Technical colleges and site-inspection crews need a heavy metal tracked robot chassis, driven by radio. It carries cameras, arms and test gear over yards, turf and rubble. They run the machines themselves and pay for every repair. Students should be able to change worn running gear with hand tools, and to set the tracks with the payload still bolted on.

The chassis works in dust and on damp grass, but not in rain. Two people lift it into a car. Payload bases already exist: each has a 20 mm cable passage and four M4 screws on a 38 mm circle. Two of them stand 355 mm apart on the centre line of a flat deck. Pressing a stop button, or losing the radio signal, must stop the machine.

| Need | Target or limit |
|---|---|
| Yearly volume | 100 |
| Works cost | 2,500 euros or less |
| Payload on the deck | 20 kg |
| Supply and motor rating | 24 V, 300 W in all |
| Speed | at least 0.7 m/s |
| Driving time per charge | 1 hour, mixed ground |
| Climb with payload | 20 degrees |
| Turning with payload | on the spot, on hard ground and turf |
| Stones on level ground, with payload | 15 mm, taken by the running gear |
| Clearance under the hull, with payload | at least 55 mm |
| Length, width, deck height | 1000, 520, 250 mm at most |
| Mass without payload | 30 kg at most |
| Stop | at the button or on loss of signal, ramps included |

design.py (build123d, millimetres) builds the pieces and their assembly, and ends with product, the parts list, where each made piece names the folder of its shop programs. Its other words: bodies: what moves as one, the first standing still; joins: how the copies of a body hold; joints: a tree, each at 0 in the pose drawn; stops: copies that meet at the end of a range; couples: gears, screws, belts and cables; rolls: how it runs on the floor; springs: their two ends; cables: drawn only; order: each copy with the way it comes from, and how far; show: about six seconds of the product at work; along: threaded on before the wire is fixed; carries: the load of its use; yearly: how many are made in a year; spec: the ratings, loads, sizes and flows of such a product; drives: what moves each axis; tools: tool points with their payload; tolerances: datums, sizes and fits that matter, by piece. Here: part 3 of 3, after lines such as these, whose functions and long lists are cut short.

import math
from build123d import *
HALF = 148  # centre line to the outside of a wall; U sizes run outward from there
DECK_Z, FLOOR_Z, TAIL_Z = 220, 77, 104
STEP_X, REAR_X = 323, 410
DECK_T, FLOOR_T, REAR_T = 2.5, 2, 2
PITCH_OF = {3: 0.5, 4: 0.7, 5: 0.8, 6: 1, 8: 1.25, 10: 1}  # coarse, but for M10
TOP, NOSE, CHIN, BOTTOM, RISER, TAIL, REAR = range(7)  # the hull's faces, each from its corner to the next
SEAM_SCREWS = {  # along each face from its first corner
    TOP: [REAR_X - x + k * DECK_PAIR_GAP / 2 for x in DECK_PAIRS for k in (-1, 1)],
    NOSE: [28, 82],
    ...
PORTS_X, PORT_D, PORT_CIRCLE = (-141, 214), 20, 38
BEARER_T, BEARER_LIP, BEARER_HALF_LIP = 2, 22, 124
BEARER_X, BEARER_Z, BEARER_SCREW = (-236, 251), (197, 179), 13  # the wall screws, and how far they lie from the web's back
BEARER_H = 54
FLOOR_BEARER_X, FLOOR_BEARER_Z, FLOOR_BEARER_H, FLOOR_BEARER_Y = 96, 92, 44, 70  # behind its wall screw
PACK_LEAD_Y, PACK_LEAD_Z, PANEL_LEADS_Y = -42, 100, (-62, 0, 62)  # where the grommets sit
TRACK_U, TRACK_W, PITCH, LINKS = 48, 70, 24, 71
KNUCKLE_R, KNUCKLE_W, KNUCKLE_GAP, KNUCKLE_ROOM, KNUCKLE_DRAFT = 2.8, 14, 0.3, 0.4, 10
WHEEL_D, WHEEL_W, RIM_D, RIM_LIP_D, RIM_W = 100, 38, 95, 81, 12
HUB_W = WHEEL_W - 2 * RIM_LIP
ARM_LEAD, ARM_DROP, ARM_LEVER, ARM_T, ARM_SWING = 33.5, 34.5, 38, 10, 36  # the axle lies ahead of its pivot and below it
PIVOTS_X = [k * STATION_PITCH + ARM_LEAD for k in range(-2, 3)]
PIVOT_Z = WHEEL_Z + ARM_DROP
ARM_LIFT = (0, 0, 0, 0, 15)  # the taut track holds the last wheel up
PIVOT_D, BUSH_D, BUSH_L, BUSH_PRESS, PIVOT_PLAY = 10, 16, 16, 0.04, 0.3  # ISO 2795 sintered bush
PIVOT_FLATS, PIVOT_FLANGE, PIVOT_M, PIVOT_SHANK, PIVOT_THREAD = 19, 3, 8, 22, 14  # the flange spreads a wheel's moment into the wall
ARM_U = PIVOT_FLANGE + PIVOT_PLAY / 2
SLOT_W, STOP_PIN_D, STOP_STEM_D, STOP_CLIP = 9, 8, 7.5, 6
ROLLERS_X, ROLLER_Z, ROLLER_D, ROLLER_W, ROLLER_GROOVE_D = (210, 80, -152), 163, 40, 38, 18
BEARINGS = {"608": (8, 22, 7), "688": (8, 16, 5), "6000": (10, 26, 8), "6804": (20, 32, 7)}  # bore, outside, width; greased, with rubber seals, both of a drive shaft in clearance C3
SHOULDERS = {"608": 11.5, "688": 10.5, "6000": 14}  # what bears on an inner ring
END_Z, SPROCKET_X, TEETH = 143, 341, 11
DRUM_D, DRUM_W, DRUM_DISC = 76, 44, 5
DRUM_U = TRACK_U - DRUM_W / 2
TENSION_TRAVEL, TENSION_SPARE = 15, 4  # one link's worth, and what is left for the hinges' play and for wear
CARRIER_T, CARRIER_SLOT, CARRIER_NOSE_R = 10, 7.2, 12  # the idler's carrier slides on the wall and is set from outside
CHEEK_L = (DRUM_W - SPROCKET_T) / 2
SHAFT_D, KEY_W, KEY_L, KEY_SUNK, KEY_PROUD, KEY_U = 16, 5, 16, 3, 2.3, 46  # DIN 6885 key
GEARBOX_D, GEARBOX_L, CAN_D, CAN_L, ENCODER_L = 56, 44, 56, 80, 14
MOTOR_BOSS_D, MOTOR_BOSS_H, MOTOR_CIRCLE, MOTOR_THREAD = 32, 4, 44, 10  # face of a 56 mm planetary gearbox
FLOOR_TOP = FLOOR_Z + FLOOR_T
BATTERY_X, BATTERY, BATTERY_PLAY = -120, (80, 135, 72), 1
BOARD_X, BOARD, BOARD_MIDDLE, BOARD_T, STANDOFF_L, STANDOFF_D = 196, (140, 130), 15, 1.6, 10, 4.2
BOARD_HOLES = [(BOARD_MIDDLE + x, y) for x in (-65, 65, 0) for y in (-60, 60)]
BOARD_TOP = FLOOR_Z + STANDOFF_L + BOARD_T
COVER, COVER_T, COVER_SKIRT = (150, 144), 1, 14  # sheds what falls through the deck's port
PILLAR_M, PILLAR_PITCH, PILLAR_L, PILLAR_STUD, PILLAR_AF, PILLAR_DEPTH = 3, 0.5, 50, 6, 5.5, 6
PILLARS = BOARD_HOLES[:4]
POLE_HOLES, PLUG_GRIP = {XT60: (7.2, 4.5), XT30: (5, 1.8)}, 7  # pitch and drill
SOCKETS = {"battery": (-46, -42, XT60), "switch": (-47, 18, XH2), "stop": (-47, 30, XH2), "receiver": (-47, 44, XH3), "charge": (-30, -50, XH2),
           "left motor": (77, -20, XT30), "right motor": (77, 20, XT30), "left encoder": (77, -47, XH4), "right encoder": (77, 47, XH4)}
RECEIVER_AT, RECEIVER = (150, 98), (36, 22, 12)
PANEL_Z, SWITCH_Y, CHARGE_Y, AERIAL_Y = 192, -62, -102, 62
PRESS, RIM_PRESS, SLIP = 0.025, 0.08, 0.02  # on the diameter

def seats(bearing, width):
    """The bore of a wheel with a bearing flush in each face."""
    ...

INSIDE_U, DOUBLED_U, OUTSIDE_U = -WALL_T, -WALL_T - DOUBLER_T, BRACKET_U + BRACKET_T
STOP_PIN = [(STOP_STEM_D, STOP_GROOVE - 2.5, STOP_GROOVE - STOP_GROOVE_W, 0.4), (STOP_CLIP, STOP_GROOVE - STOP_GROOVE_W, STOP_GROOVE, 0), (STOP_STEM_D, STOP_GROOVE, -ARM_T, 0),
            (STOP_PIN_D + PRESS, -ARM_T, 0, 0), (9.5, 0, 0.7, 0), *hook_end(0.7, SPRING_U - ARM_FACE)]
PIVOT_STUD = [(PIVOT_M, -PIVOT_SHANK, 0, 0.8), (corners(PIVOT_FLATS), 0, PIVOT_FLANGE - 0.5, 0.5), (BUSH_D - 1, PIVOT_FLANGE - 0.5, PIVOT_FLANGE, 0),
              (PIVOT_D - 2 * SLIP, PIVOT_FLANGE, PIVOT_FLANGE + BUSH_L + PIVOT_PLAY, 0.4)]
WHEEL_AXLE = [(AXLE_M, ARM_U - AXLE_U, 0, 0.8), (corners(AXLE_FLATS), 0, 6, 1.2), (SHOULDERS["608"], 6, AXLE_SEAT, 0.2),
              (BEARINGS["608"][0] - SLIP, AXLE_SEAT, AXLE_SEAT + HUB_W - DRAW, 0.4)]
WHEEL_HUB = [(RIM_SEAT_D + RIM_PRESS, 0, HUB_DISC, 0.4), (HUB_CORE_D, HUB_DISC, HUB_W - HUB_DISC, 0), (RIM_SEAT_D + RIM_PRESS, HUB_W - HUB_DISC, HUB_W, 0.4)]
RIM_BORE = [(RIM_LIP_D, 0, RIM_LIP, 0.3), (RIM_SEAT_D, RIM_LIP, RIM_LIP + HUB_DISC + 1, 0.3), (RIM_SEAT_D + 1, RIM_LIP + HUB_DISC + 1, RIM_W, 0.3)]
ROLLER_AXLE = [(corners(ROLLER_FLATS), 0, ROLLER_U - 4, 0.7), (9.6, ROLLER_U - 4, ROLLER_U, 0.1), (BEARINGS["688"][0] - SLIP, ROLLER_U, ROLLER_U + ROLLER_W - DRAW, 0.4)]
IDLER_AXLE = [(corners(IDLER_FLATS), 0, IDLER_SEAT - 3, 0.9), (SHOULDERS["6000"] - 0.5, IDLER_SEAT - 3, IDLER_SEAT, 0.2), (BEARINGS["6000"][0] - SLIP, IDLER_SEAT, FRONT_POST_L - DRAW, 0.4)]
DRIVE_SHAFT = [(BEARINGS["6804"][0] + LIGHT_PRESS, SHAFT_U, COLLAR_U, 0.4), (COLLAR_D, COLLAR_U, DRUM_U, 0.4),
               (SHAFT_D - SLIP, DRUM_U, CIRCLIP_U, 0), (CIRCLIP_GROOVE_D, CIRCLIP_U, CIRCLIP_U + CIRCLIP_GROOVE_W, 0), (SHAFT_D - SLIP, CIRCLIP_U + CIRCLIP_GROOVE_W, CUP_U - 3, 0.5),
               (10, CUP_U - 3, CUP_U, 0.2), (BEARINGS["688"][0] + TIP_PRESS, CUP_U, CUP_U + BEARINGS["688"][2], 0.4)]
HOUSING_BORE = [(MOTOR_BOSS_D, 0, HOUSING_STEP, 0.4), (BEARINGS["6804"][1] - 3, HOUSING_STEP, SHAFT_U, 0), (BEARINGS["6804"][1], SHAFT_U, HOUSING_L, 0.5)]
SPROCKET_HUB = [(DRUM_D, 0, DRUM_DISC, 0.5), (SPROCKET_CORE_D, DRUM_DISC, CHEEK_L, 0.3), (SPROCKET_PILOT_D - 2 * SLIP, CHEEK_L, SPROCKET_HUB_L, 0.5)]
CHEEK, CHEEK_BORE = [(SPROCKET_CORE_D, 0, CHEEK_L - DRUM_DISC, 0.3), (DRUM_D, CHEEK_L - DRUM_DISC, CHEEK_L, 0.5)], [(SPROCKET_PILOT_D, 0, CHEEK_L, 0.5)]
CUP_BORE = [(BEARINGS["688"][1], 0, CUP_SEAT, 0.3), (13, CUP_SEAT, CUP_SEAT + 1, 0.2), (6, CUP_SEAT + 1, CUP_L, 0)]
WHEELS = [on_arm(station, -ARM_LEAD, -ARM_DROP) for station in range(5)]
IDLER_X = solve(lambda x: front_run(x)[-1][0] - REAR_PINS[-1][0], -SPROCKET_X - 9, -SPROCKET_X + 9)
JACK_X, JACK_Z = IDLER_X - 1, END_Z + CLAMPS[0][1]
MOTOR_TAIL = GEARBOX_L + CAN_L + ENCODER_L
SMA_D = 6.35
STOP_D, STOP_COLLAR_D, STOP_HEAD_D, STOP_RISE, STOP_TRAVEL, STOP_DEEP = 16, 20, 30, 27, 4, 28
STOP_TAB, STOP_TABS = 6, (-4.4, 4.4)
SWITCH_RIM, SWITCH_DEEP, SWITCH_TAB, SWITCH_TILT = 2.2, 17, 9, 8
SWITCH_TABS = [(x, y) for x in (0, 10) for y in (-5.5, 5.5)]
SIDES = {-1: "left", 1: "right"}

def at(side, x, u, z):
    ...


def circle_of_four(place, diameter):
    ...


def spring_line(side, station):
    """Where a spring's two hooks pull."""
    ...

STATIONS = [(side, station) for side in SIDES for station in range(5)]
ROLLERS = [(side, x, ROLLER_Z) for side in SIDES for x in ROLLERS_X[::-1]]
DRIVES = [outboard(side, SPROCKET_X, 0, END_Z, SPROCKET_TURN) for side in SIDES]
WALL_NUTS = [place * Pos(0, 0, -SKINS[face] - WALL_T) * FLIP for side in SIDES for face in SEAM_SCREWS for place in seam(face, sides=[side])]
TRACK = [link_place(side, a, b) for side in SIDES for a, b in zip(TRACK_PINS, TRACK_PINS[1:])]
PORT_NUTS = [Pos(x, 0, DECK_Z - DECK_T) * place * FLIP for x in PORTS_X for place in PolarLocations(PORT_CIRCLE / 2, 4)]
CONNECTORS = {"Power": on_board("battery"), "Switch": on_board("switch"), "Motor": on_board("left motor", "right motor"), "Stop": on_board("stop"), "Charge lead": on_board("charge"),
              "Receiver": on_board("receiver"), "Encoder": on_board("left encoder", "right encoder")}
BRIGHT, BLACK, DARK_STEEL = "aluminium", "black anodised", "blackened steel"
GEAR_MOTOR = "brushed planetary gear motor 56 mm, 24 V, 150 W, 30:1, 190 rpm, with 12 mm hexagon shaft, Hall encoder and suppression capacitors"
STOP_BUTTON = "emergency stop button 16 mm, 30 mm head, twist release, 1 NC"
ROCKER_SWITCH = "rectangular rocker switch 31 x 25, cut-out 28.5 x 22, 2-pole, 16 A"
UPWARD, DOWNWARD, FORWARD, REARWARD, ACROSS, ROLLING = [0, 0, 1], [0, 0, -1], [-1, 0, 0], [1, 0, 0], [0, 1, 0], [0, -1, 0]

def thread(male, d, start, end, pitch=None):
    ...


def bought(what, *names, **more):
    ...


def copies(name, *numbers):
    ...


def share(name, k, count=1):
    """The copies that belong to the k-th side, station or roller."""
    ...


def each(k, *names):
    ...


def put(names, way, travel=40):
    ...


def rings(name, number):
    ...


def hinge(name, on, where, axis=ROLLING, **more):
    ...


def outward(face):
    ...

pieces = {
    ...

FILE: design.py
    **bought("BEARING 608", "Wheel bearing inner ring", "Wheel bearing outer ring", finish=DARK_STEEL),
    **bought("BEARING 688", "Roller bearing inner ring", "Roller bearing outer ring", "Cup bearing inner ring", "Cup bearing outer ring", finish=DARK_STEEL),
    **bought("BEARING 6000", "Idler bearing inner ring", "Idler bearing outer ring", finish=DARK_STEEL),
    **bought("BEARING 6804", "Drive bearing inner ring", "Drive bearing outer ring"),
    **bought("sintered bronze bush 10 x 16 x 16", "Pivot bush", material="sintered bronze", finish="bronze", grams=13),
    **bought("parallel key DIN6885 A 5 x 5 x 16, steel C45", "Key", material="steel C45", finish="steel", grams=2.9),
    **bought("shaft circlip DIN 471 16 x 1, groove 15.2 x 1.1", "Circlip", material="spring steel", finish=DARK_STEEL, grams=0.8, flexible=True),
    **bought("rubber grommet for a 25 mm hole, 25 x 19, 2 mm panel", "Grommet", material="rubber", finish="black rubber", grams=3),
    **bought(GEAR_MOTOR, "Gearbox", material="steel", finish="steel", grams=540,
             threads=[thread(False, 5, hole.position, hole.position - Vector(0, 0, MOTOR_THREAD)) for hole in circle_of_four(Location(), MOTOR_CIRCLE)]),
    **bought(GEAR_MOTOR, "Motor with encoder", material="steel", finish="black paint", grams=780), **bought(GEAR_MOTOR, "Motor shaft", material="steel", finish="steel", grams=35),
    **bought("lithium-ion battery pack 24 V 10 Ah, 30 A, with protection board and thermistor, charged through its main lead", "Battery", material="PVC", finish="blue plastic", grams=1450),
    **bought("XT60 board socket, 60 A", "Power socket", material="PA6", finish="yellow plastic", grams=4), **bought("XT60 plug, 60 A", "Power plug", material="PA6", finish="yellow plastic", grams=4),
    **bought("XT30 board socket, 30 A", "Motor socket", material="PA6", finish="yellow plastic", grams=1), **bought("XT30 plug, 30 A", "Motor plug", material="PA6", finish="yellow plastic", grams=1),
    **{f"{name} {part}": {"bought": f"JST XH {part}, {ways} ways, 3 A", "material": "PA6", "finish": "white plastic", "grams": 0.3}
       for name, ways in (("Switch", 2), ("Stop", 2), ("Charge lead", 2), ("Receiver", 3), ("Encoder", 4)) for part in ("socket", "plug")},
    **bought("radio control receiver 2.4 GHz, 5 V, serial output, with coaxial lead", "Receiver", material="ABS", finish="black plastic", grams=12),
    **bought("stub aerial 2.4 GHz on an SMA bulkhead", "Aerial", material="brass", finish="black plastic", grams=6, threads=[thread(True, SMA_D, (0, 0, 0), (0, 0, -8), 0.706)]),
    **bought("SMA panel nut 1/4-36", "Aerial nut", material="brass", finish="brass", grams=0.4, threads=[thread(False, SMA_D, (0, 0, -REAR_T), (0, 0, -REAR_T - 1.6), 0.706)]),
    **bought("JACK 5.5x2.1", "Charge socket"),
    **bought("panel nut M8 x 1", "Charge socket nut", material="brass", finish="nickel", grams=0.9, threads=[thread(False, 8, (0, 0, -REAR_T), (0, 0, -REAR_T - 2), 1)]),
    **bought(ROCKER_SWITCH, "Main switch", material="PA6", finish="black plastic", grams=11), **bought(ROCKER_SWITCH, "Main switch rocker", material="PA6", finish="black plastic", grams=2),
    **bought(STOP_BUTTON, "Stop button", material="PA6", finish="yellow plastic", grams=4, threads=[thread(True, STOP_D, (0, 0, 0), (0, 0, -9.5), 1)]),
    **bought(STOP_BUTTON, "Stop button head", material="PA6", finish="red plastic", grams=7), **bought(STOP_BUTTON, "Stop button contacts", material="PA6", finish="black plastic", grams=7),
    **bought("panel nut M16 x 1", "Stop button nut", material="PA6", finish="black plastic", grams=0.5, threads=[thread(False, STOP_D, (0, 0, -REAR_T), (0, 0, -REAR_T - 3), 1)]),
}

bodies = {"hull": ["Floor-1"], "stop button": ["Stop button head-1"], "main switch": ["Main switch rocker-1"]}
joints = [
    {"name": "stop button", "type": "slide", "on": "hull", "moves": "stop button", "at": [REAR_X, 0, PANEL_Z], "axis": FORWARD, "range": [0, STOP_TRAVEL], "holds_by": ["Stop button head-1", "Stop button-1"]},
    hinge("main switch", "hull", [REAR_X + SWITCH_RIM / 2, SWITCH_Y, PANEL_Z], UPWARD, range=[0, 2 * SWITCH_TILT], holds_by=["Main switch rocker-1", "Main switch-1"])]
joins = [["Main switch-1", "Rear plate-1", "snap"], ["Receiver-1", "Floor-1", "glue"], ["Battery pad-1", "Battery strap-1", "glue"]]  # the receiver sits on adhesive foam tape
joins += [[copy, "Floor-1", "press"] for copy in share("Standoff", 0, len(BOARD_HOLES)) + share("Strap stud", 0, 2)]
joins += [[copy, "Deck-1", "press"] for copy in share("Port nut", 0, len(PORT_NUTS))]
joins += [[copy, "Floor bearer-1", "press"] for copy in share("Floor bearer end nut", 0, 2) + share("Floor bearer foot nut", 0, 2)]
joins += [[copy, f"Deck bearer-{k + 1}", "press"] for k in range(2) for copy in share("Deck bearer nut", k, 4)]
PLUGGED = [(f"{name} socket-{n}", f"{name} plug-{n}") for name, places in CONNECTORS.items() for n in range(1, len(places) + 1)]
joins += [join for socket, plug in PLUGGED for join in ([socket, "Controller board-1", "solder"], [plug, socket, "press"])]  # a plug holds by its contacts' grip and pulls out by hand
stops, springs, couples, drives = [], [], [], []
walls, running_gear, tracks = [], [], []  # steps of assembly

for k, (side, hand) in enumerate(SIDES.items()):
    wall, out, into = f"{hand.title()} wall-1", [0, side, 0], [0, -side, 0]
    nuts = share("Wall nut", k, len(WALL_NUTS) // 2)
    joins += [[nut, wall, "press"] for nut in nuts]
    joins += [[*each(k, "Motor mount", "Motor with encoder"), "clamp"],
              [*each(k, "Cup bearing inner ring", "Drive shaft"), "press"], [*each(k, "Drive bearing inner ring", "Drive shaft"), "press"]]
    steps, left = [{"put": [wall]}], iter(nuts)
    steps += [put([next(left) for _ in distances], [-n for n in outward(face)], 6) for face, distances in SEAM_SCREWS.items()]
    front_skids, rear_skids, rear_screws, plate = share("Track skid", k, 2), share("Track skid", k + 2, 2), share("Bracket screw", k + 2, 3), f"{hand.title()} carrier-1"
    (lower_post, upper_post), post_screws = share("Rear post", k, 2), share("Rear post screw", k, 3)
    steps += [put(each(k, "Wall doubler"), into), put(share("Pivot stud", k, 5) + share("Spring post", k, 5) + share("Roller axle", k, 3) + [upper_post] + each(k, "Jack post"), out),
              put(rear_skids[:1], out, 85), put(share("Pivot washer", k, 5) + share("Spring post screw", k, 5) + share("Roller axle screw", k, 3) + post_screws[1:] + each(k, "Jack post washer"), into),
              put(share("Pivot nut", k, 5) + each(k, "Jack post nut"), into),
              put(each(k, "Gearbox", "Motor with encoder", "Motor shaft"), into, 60), put(each(k, "Bearing housing"), out), put(share("Housing screw", k, 4), out),
              {"group": f"{hand} shaft", "steps": [{"put": each(k, "Drive shaft")}, put(rings("Drive", k + 1), into, 20), put(each(k, "Key"), DRIVES[k].x_axis.direction, 10),
                                                   {"group": f"{hand} sprocket", "steps": [{"put": each(k, "Sprocket hub")}, put(each(k, "Sprocket"), out), put(each(k, "Sprocket cheek"), out),
                                                                                           put(share("Sprocket screw", k, 4), out)]},
                                                   put([f"@{hand} sprocket"], out, 50), put(each(k, "Circlip"), out, 20), put(rings("Cup", k + 1), out, 10)]},
              put([f"@{hand} shaft"], out, 70), put([lower_post], DOWNWARD, 30), put(post_screws[:1], into),
              put(each(k, "Motor mount"), into, 50), put(each(k, "Pinch screw"), UPWARD, 35)]
    walls.append({"group": f"{hand} side", "steps": steps})

    drive, tension, jack, idle = (f"{hand} {name}" for name in ("drive", "tension", "jack screw", "idler"))
    bodies[drive] = each(k, "Motor shaft", "Drive shaft", "Key", "Sprocket hub", "Sprocket", "Sprocket cheek", "Circlip", "Drive bearing inner ring", "Cup bearing inner ring") + share("Sprocket screw", k, 4)
    bodies[tension] = ([plate] + each(k, "End bracket", "Idler axle", "Idler sleeve", "Idler spacer", "End screw", "Idler axle screw")
                       + share("Front post", k, 2) + front_skids + share("Bracket screw", k, 3) + share("Carrier screw", k, 3) + share("Idler bearing inner ring", k, 2))
    bodies[jack] = each(k, "Jack screw", "Jack lock nut")
    bodies[idle] = each(k, "Idler") + share("Idler bearing outer ring", k, 2)
    joints += [hinge(drive, "hull", at(side, SPROCKET_X, TRACK_U, END_Z)),
               # The slots go on forward by TENSION_SPARE, for the hinges' play and for wear; a track without either is taut here
               {"name": tension, "type": "slide", "on": "hull", "moves": tension, "at": at(side, IDLER_X, 0, END_Z), "axis": REARWARD, "range": [0, TENSION_TRAVEL], "holds_by": [plate, wall]},
               hinge(jack, "hull", at(side, JACK_X, CARRIER_T / 2, JACK_Z), FORWARD, range=[0, 360 * TENSION_TRAVEL / PITCH_OF[5]]),
               hinge(idle, tension, at(side, IDLER_X, TRACK_U, END_Z))]
    couples.append({"follows": tension, "drive": jack, "ratio": PITCH_OF[5] / 360, "between": [plate, *each(k, "Jack screw")]})
    drives.append({"joint": drive, "by": each(k, "Gearbox", "Motor shaft"), "rated": 5.5, "peak": 9, "speed": 190 * 6})
    joins += [[ring_, f"Idler-{k + 1}", "press"] for ring_ in share("Idler bearing outer ring", k, 2)]
    running_gear += [
        {"group": f"{hand} rear bracket", "steps": [{"put": each(k, "Bearing cup")}, put(each(k + 2, "End bracket"), out),
                                                    put(rear_skids[1:], into), put(each(k + 2, "End screw") + rear_screws[2:], out)]},
        put([f"@{hand} rear bracket"], out, 50), put(rear_screws[:2], out),
        {"group": f"{hand} carrier", "steps": [{"put": [plate]}, put(each(k, "Idler axle") + share("Front post", k, 2), out), put(front_skids[:1], out, 75),
                                               put(each(k, "Idler axle screw") + share("Carrier screw", k, 3), into),
                                               {"group": f"{hand} idler", "steps": [{"put": each(k, "Idler")}, put(rings("Idler", 2 * k + 1), into, 15), put(each(k, "Idler sleeve"), out), put(rings("Idler", 2 * k + 2), out, 15)]},
                                               put([f"@{hand} idler"], out, 60), put(each(k, "Idler spacer") + front_skids[1:], out),
                                               put(each(k, "End bracket"), out), put(each(k, "End screw") + share("Bracket screw", k, 3), out)]},
        put([f"@{hand} carrier"], out), put(share("Tension clamp washer", k, 2), out, 10), put(share("Tension clamp screw", k, 2), out, 30),
        put(each(k, "Jack lock nut"), DOWNWARD, 20), put(each(k, "Jack screw"), FORWARD, 50)]

    links, pins = share("Track link", k, LINKS), share("Track pin", k, LINKS)
    joins += [[pin, link_, "press"] for pin, link_ in zip(pins, links)]
    tracks += [put([link_], place.z_axis.direction, 20) for link_, place in zip(links, TRACK[k * LINKS:])] + [put(pins, out, 75)]

for k, (side, station) in enumerate(STATIONS):
    out, into = [0, side, 0], [0, -side, 0]
    swing, wheel = (f"{SIDES[side]} {name} {station + 1}" for name in ("arm", "wheel"))
    coil = f"Spring-{k - k // 5 + 1}" if station < 4 else f"Rear spring-{k // 5 + 1}"
    bodies[swing] = each(k, "Swing arm", "Pivot bush", "Stop pin", "Buffer", "Buffer clip", "Axle washer", "Wheel axle", "Wheel sleeve", "Wheel washer", "Wheel screw") + share("Wheel bearing inner ring", k, 2)
    bodies[wheel] = each(k, "Wheel hub") + share("Wheel rim", k, 2) + share("Tyre", k, 2) + share("Wheel bearing outer ring", k, 2)
    # Every arm has the whole ARM_SWING in its slot; the last one drops below its place only as the track slackens
    joints += [hinge(swing, "hull", at(side, PIVOTS_X[station], ARM_U, PIVOT_Z), ACROSS, range=[0, ARM_SWING - ARM_LIFT[station]]), hinge(wheel, swing, at(side, WHEELS[station][0], TRACK_U, WHEELS[station][1]))]
    stops += [{"joint": swing, "at": angle - ARM_LIFT[station], "between": [f"Buffer-{k + 1}", f"Wall doubler-{k // 5 + 1}"]} for angle in (0, ARM_SWING) if angle >= ARM_LIFT[station]]
    start, end = spring_line(side, station)
    springs.append({"copy": coil, "from": ["hull", list(start)], "to": [swing, list(end)]})
    joins += [[copy, f"Swing arm-{k + 1}", "press"] for copy in each(k, "Pivot bush", "Stop pin")] + [[*each(k, "Buffer", "Stop pin"), "press"]]
    joins += [[copy, f"Wheel hub-{k + 1}", "press"] for copy in share("Wheel rim", k, 2) + share("Wheel bearing outer ring", k, 2)]
    joins += [[*each(n, "Tyre", "Wheel rim"), "press"] for n in (2 * k, 2 * k + 1)]
    running_gear += [
        {"group": swing, "steps": [{"put": each(k, "Swing arm")}, put(each(k, "Pivot bush", "Stop pin", "Axle washer"), out, 25), put(each(k, "Wheel axle"), out, 25)]},
        put([f"@{swing}"], out), put(each(k, "Arm cap"), out, 10), put(each(k, "Arm screw"), out, 20),
        put(each(k, "Buffer"), into, 14), put(each(k, "Buffer clip"), FORWARD, 10), put([coil], out),
        {"group": wheel, "steps": [{"put": each(k, "Wheel hub")}, put(rings("Wheel", 2 * k + 1), into, 15), put(each(k, "Wheel sleeve"), out), put(rings("Wheel", 2 * k + 2), out, 15),
                                   put(each(2 * k, "Wheel rim"), into, 20), put(each(2 * k + 1, "Wheel rim"), out, 20), put(each(2 * k, "Tyre"), into, 20), put(each(2 * k + 1, "Tyre"), out, 20)]},
        put([f"@{wheel}"], out, 50), put(each(k, "Wheel washer"), out, 10), put(each(k, "Wheel screw"), out, 20)]

for k, (side, x, z) in enumerate(ROLLERS):
    name, out, into = f"{SIDES[side]} roller {k % 3 + 1}", [0, side, 0], [0, -side, 0]
    bodies[name] = each(k, "Return roller") + share("Roller bearing outer ring", k, 2)
    joints.append(hinge(name, "hull", at(side, x, TRACK_U, z)))
    joins += [[copy, f"Return roller-{k + 1}", "press"] for copy in share("Roller bearing outer ring", k, 2)]
    running_gear += [{"group": name, "steps": [{"put": each(k, "Return roller")}, put(rings("Roller", 2 * k + 1), into, 10), put(each(k, "Roller sleeve"), out), put(rings("Roller", 2 * k + 2), out, 10)]},
                     put([f"@{name}"], out, 50), put(each(k, "Roller washer"), out, 10), put(each(k, "Roller screw"), out, 20)]


def seam_screws(name, *faces):
    """One step for the screws of each face."""
    numbers = [face for _ in SIDES for face in faces for _ in SEAM_SCREWS[face]]
    return [put(copies(name, *[n + 1 for n, on in enumerate(numbers) if on == face]), outward(face), 20) for face in faces]


order = [
    {"put": ["Floor-1"]}, put(share("Standoff", 0, len(BOARD_HOLES)) + share("Strap stud", 0, 2), DOWNWARD, 15),
    walls[0], put(["@left side"], [0, -1, 0], 160),
    {"group": "floor bearer", "steps": [{"put": ["Floor bearer-1"]}, put(["Floor bearer end nut-1"], ACROSS, 6), put(["Floor bearer end nut-2"], [0, -1, 0], 6),
                                        put(share("Floor bearer foot nut", 0, 2), UPWARD, 6), put(["Grommet-1"], FORWARD, 10)]},
    put(["@floor bearer"], ACROSS, 60), put(share("Floor bearer foot screw", 0, 2), DOWNWARD, 20),
    *[{"group": f"deck bearer {k + 1}", "steps": [{"put": each(k, "Deck bearer")}, put(share("Deck bearer nut", 2 * k, 2), ACROSS, 6), put(share("Deck bearer nut", 2 * k + 1, 2), [0, -1, 0], 6)]} for k in range(2)],
    put(["@deck bearer 1"], ACROSS, 60), put(["@deck bearer 2"], ACROSS, 60), put(copies("Deck bearer screw", 1, 2, 5, 6) + ["Floor bearer end screw-1"], [0, -1, 0], 20),
    walls[1], put(["@right side"], ACROSS, 160), put(copies("Deck bearer screw", 3, 4, 7, 8) + ["Floor bearer end screw-2"], ACROSS, 20),
    *seam_screws("Floor screw", CHIN, BOTTOM), put(copies("Grommet", 2, 3, 4), REARWARD, 10),
    {"group": "rear plate", "steps": [{"put": ["Rear plate-1"]}, put(["Aerial-1", "Charge socket-1"], REARWARD, 20), put(["Main switch-1", "Main switch rocker-1"], REARWARD),
                                      put(["Stop button-1", "Stop button head-1"], REARWARD, 20), put(["Aerial nut-1", "Charge socket nut-1", "Stop button nut-1"], FORWARD, 20), put(["Stop button contacts-1"], FORWARD, 10),
                                      *[put(each(k, "Bumper foot plate", "Bumper rubber", "Bumper face plate"), REARWARD, 20) for k in range(2)],
                                      put(share("Bumper washer", 0, 2), FORWARD, 10), put(share("Bumper screw", 0, 2), FORWARD, 20)]},
    put(["@rear plate"], REARWARD, 100), *seam_screws("Rear plate screw", TAIL, REAR), put(share("Mount screw with thread lock", 0, 4), DOWNWARD, 20),
    *running_gear,
    *tracks,
    {"group": "controller", "steps": [{"put": ["Controller board-1"]}, put([socket for socket, _ in PLUGGED], UPWARD, 10)]},
    {"put": ["@controller"], "path": [[0, 0, 40], [-50, 0, 0], [0, 0, 110]]}, put(share("Board screw", 0, 2) + share("Cover pillar", 0, len(PILLARS)), UPWARD, 150), put(["Receiver-1"], UPWARD, 150),
    put(["Battery tray-1"], UPWARD, 150), put(["Battery-1"], UPWARD, 150),
    {"group": "strap", "steps": [{"put": ["Battery strap-1"]}, put(["Battery pad-1"], DOWNWARD, 80)]}, put(["@strap"], UPWARD, 150), put(share("Strap nut", 0, 2), UPWARD, 20),
    put([plug for _, plug in PLUGGED], UPWARD, 150),
    {"put": ["Board cover-1"], "path": [[0, 0, 10], [-50, 0, 0], [0, 0, 90]]}, put(share("Cover screw", 0, len(PILLARS)), UPWARD, 100),
    {"group": "deck", "steps": [{"put": ["Deck-1"]}, put(share("Port nut", 0, len(PORT_NUTS)), DOWNWARD, 6)]},
    put(["@deck"], UPWARD, 90), *seam_screws("Deck screw", TOP, NOSE)]


def lead(d, colour, *points):
    return {"d": d, "finish": f"{colour} rubber", "through": [["hull", list(point), list(way)] for point, way in points]}


def pole(name, offset=0):
    """Where a lead enters its plug from above."""
    x, y, size = SOCKETS[name]
    return (BOARD_X + x, y + offset, BOARD_TOP + size[2] + PLUG_GRIP), DOWNWARD


POLES = {1: "red", -1: "black"}
PACK_X, WEB_X, WEB_Z = BATTERY_X + BATTERY[0] / 2, BEARER_X[1] + BEARER_SCREW, DECK_Z - DECK_T - BEARER_H / 2
COVER_FRONT, COVER_Z = BOARD_X + BOARD_MIDDLE - COVER[0] / 2, BOARD_TOP + PILLAR_L
MOTOR_LEADS = SPROCKET_X + 1 - CAN_D / 2, HALF + INSIDE_U + ENCODER_L / 2 - MOTOR_TAIL


def through_bearer(grommet, y=0, z=0):
    """The way from the rear plate, over the motors, through a grommet of the rear bearer."""
    return [((x, PANEL_LEADS_Y[grommet] + y, WEB_Z + z), FORWARD) for x in (WEB_X + 15, WEB_X - BEARER_LIP - 5)]


def under_cover(y):
    """The way over the board's cover, round its front edge and back under it."""
    return [((COVER_FRONT + 5, y, COVER_Z + 22), FORWARD), ((COVER_FRONT - 16, y, COVER_Z + 5), DOWNWARD), ((COVER_FRONT, y, COVER_Z - 12), REARWARD)]


cables = []
for k, colour in POLES.items():
    y = PACK_LEAD_Y + 2.2 * k
    cables.append(lead(3.5, colour, ((PACK_X, y, PACK_LEAD_Z), REARWARD), ((FLOOR_BEARER_X + 8, y, PACK_LEAD_Z), REARWARD), ((119, y, PACK_LEAD_Z + 15), UPWARD), ((134, y + k, PACK_LEAD_Z + 30), REARWARD), pole("battery", 3.6 * k)))
    cables.append(lead(1.6, colour, ((REAR_X - 13, CHARGE_Y + 1.25 * k, PANEL_Z), FORWARD), *through_bearer(0, 0.9 * k - 4), *under_cover(1.25 * k - 52), pole("charge", 1.25 * k)))
    cables.append(lead(1.6, "red", ((REAR_X - SWITCH_DEEP - SWITCH_TAB, SWITCH_Y + SWITCH_TABS[k + 1][0], PANEL_Z + SWITCH_TABS[0][1]), FORWARD), *through_bearer(0, 3 + k),
                       *under_cover(SOCKETS["switch"][1] + 1.25 * k), pole("switch", 1.25 * k)))
    cables.append(lead(1.6, colour, ((REAR_X - STOP_DEEP - STOP_TAB, STOP_TABS[k > 0], PANEL_Z), FORWARD), *through_bearer(1, 2 * k), *under_cover(SOCKETS["stop"][1] + 1.25 * k), pole("stop", 1.25 * k)))
    cables += [lead(2.6, colour, ((MOTOR_LEADS[0], side * (MOTOR_LEADS[1] - 1.8 - 1.5 * k), END_Z), FORWARD), ((288, side * (19 - 2.5 * k), 130 + k), [-0.6, 0, -0.8]), pole(f"{hand} motor", -2.5 * k * side))
               for side, hand in SIDES.items()]
cables += [lead(3, "grey", ((MOTOR_LEADS[0], side * (MOTOR_LEADS[1] + 3.2), END_Z), FORWARD), ((288, side * 30, 126), [-0.6, 0.6 * side, -0.5]), pole(f"{hand} encoder")) for side, hand in SIDES.items()]
cables += [lead(2.6, "grey", ((RECEIVER_AT[0] - 12, RECEIVER_AT[1], FLOOR_TOP + RECEIVER[2]), UPWARD), ((128, 68, 120), [0, -1, 0]), ((138, 46, 120), [0.8, -0.4, -0.2]), pole("receiver")),
           lead(1.8, "black", ((REAR_X - 12, AERIAL_Y, PANEL_Z), FORWARD), *through_bearer(2), ((RECEIVER_AT[0] + 10, RECEIVER_AT[1], FLOOR_TOP + RECEIVER[2]), DOWNWARD))]


def fits(size, *places):
    """Round faces, each by its diameter and a height along it, that are held closer than the rest."""
    return [{"at": [d / 2, 0, z], "size": size} for d, z in places]


def middles(steps, *numbers):
    return [(steps[n][0], (steps[n][1] + steps[n][2]) / 2) for n in numbers]


def faces(within, r, *heights):
    """Plane faces, each by its height, at a radius."""
    return [{"at": [r, 0, z], "place": within} for z in heights]


def wheel_fits(bearing, width):
    """The bearings' seats, and their shoulders, which lie as far apart as the sleeve is long."""
    _, outside, wide = BEARINGS[bearing]
    return fits("JS6", *middles(seats(bearing, width), 0, 2)) + faces(0.03, outside / 2 - 0.75, wide, width - wide)


def sleeve_ends(bearing, width):
    bore, _, wide = BEARINGS[bearing]
    return faces(0.03, (bore + SHOULDERS[bearing]) / 4, 0, width - 2 * wide)


tolerances = {name: {"general": "ISO 2768-mK", "features": features} for name, features in {
    "Wheel hub": wheel_fits("608", HUB_W) + fits("js7", *middles(WHEEL_HUB, 0, 2)), "Wheel rim": fits("JS7", *middles(RIM_BORE, 1)),
    "Return roller": wheel_fits("688", ROLLER_W), "Idler": wheel_fits("6000", DRUM_W),
    "Wheel sleeve": sleeve_ends("608", HUB_W), "Roller sleeve": sleeve_ends("688", ROLLER_W), "Idler sleeve": sleeve_ends("6000", DRUM_W),
    "Wheel axle": fits("js7", *middles(WHEEL_AXLE, -1)), "Roller axle": fits("js7", *middles(ROLLER_AXLE, -1)), "Idler axle": fits("js7", *middles(IDLER_AXLE, -1)),
    "Pivot stud": fits("js7", *middles(PIVOT_STUD, -1)) + faces(0.05, BUSH_D / 2 - 1, PIVOT_FLANGE) + faces(0.05, PIVOT_D / 2 - 1, PIVOT_STUD[-1][2]),
    "Swing arm": fits("H7", (BUSH_D, ARM_T / 2)) + [{"at": [STOP_PIN_D / 2, ARM_LEVER, ARM_T / 2], "size": "H7"}],
    "Stop pin": fits("js8", *middles(STOP_PIN, 3)),
    "Bearing housing": fits("H7", *middles(HOUSING_BORE, 0, 2)),
    "Bearing cup": fits("H7", *middles(CUP_BORE, 0)),
    "Drive shaft": (fits([-0.008, 0.005], *middles(DRIVE_SHAFT, 0)) + fits([-0.004, 0.005], *middles(DRIVE_SHAFT, -1))
                    + fits("js7", (SHAFT_D - SLIP, DRUM_U + 3)) + fits("h11", *middles(DRIVE_SHAFT, 3))),
    "Sprocket hub": [{"at": [0, SHAFT_D / 2, CHEEK_L / 2], "size": "H7"}, *fits("js7", *middles(SPROCKET_HUB, -1))], "Sprocket cheek": fits("H7", *middles(CHEEK_BORE, 0))}.items()}


def run(left, right):
    """Every wheel's angle when the tracks have run so far."""
    rounds = {"drive": TEETH * PITCH, "idler": math.pi * (DRUM_D + 2 * KNUCKLE_R), **{f"wheel {n}": math.pi * WHEEL_D for n in range(1, 6)}, **{f"roller {n}": math.pi * ROLLER_D for n in range(1, 4)}}
    return {f"{hand} {name}": round(360 * way / length) for hand, way in zip(SIDES.values(), (left, right)) for name, length in rounds.items()}


def bump(*lifts):
    return {f"{hand} arm {n + 1}": lift for hand in SIDES.values() for n, lift in enumerate(lifts)}


product = {
    "name": "All-metal tracked robot chassis",
    "yearly": 100,
    "pieces": pieces, "bodies": bodies, "joins": joins, "joints": joints, "stops": stops, "couples": couples, "springs": springs, "drives": drives,
    "tools": [{"on": "Deck-1", "at": [sum(PORTS_X) / 2, 0, DECK_Z], "payload_kg": 20}],
    "tolerances": tolerances,
    "carries": [{"on": ["Deck-1"], "newtons": 196}],
    # Rails: 24 V from the pack behind a 25 A fuse; to the bridges through the main relay (30 A; 26 A peak), and to all else through a 3 A fuse and the main switch (XH 2).
    # 12 V for the gate drivers and 5 V for the logic come from the board's converters, 0.6 A each, which bear 72 V.
    # Charge socket (29.4 V, 2 A): XH 2, a 3 A fuse and a diode that keeps the socket dead, to the pack ahead of the main switch.
    # Each motor (8 A rated): a bridge of four 35 A MOSFETs in locked anti-phase, so its shunt reads driving and braking current and holds both to 13 A; XT30, 1.5 mm2.
    # Each motor's brake relay (16 A), when it drops, takes the motor off its bridge and closes it through 1 ohm: that stops the robot with 9 N m at most, and lets it creep on a ramp.
    # Each encoder: 5 V and two inputs of the controller, XH 4. Receiver: 5 V and its serial input, XH 3; coaxial lead to the aerial.
    # Payload: a free XH 4 socket with 24 V behind the main switch (2 A fuse) and a serial port.
    # Stop button: XH 2, in series with the coils of all three relays and the precharge resistor, and read by the controller. This closes the relays
    # when the bridges' rail is charged and the transmitter arms it anew, and drops them if that rail passes 31 V or the signal is lost.
    "cables": cables,
    "order": order,
    "rolls": {"along": FORWARD, "wheels": [[f"{SIDES[side]} wheel {station + 1}", f"Tyre-{2 * k + 1}"] for k, (side, station) in enumerate(STATIONS) if station in (0, 3)]},
    "show": [{"move": run(130, 0), "seconds": 0.8},
             {"move": {"roll": 500, **run(630, 500)}, "seconds": 2},
             {"move": {"roll": 620, **run(750, 620), **bump(30, 12, 0, 0, 0)}, "seconds": 0.6, "steady": True},
             {"move": {"roll": 800, **run(930, 800), **bump(0, 30, 30, 8, 0)}, "seconds": 0.8, "steady": True},
             {"move": {"roll": 980, **run(1110, 980), **bump(0, 0, 8, 30, 18)}, "seconds": 0.8, "steady": True},
             {"move": {"roll": 1100, **run(1230, 1100), **bump(0, 0, 0, 0, 0)}, "seconds": 1}],
    "spec": {"grams": 26000, "volts": 24, "watts": 300, "run_hours": 1, "use": "vehicle"},
}
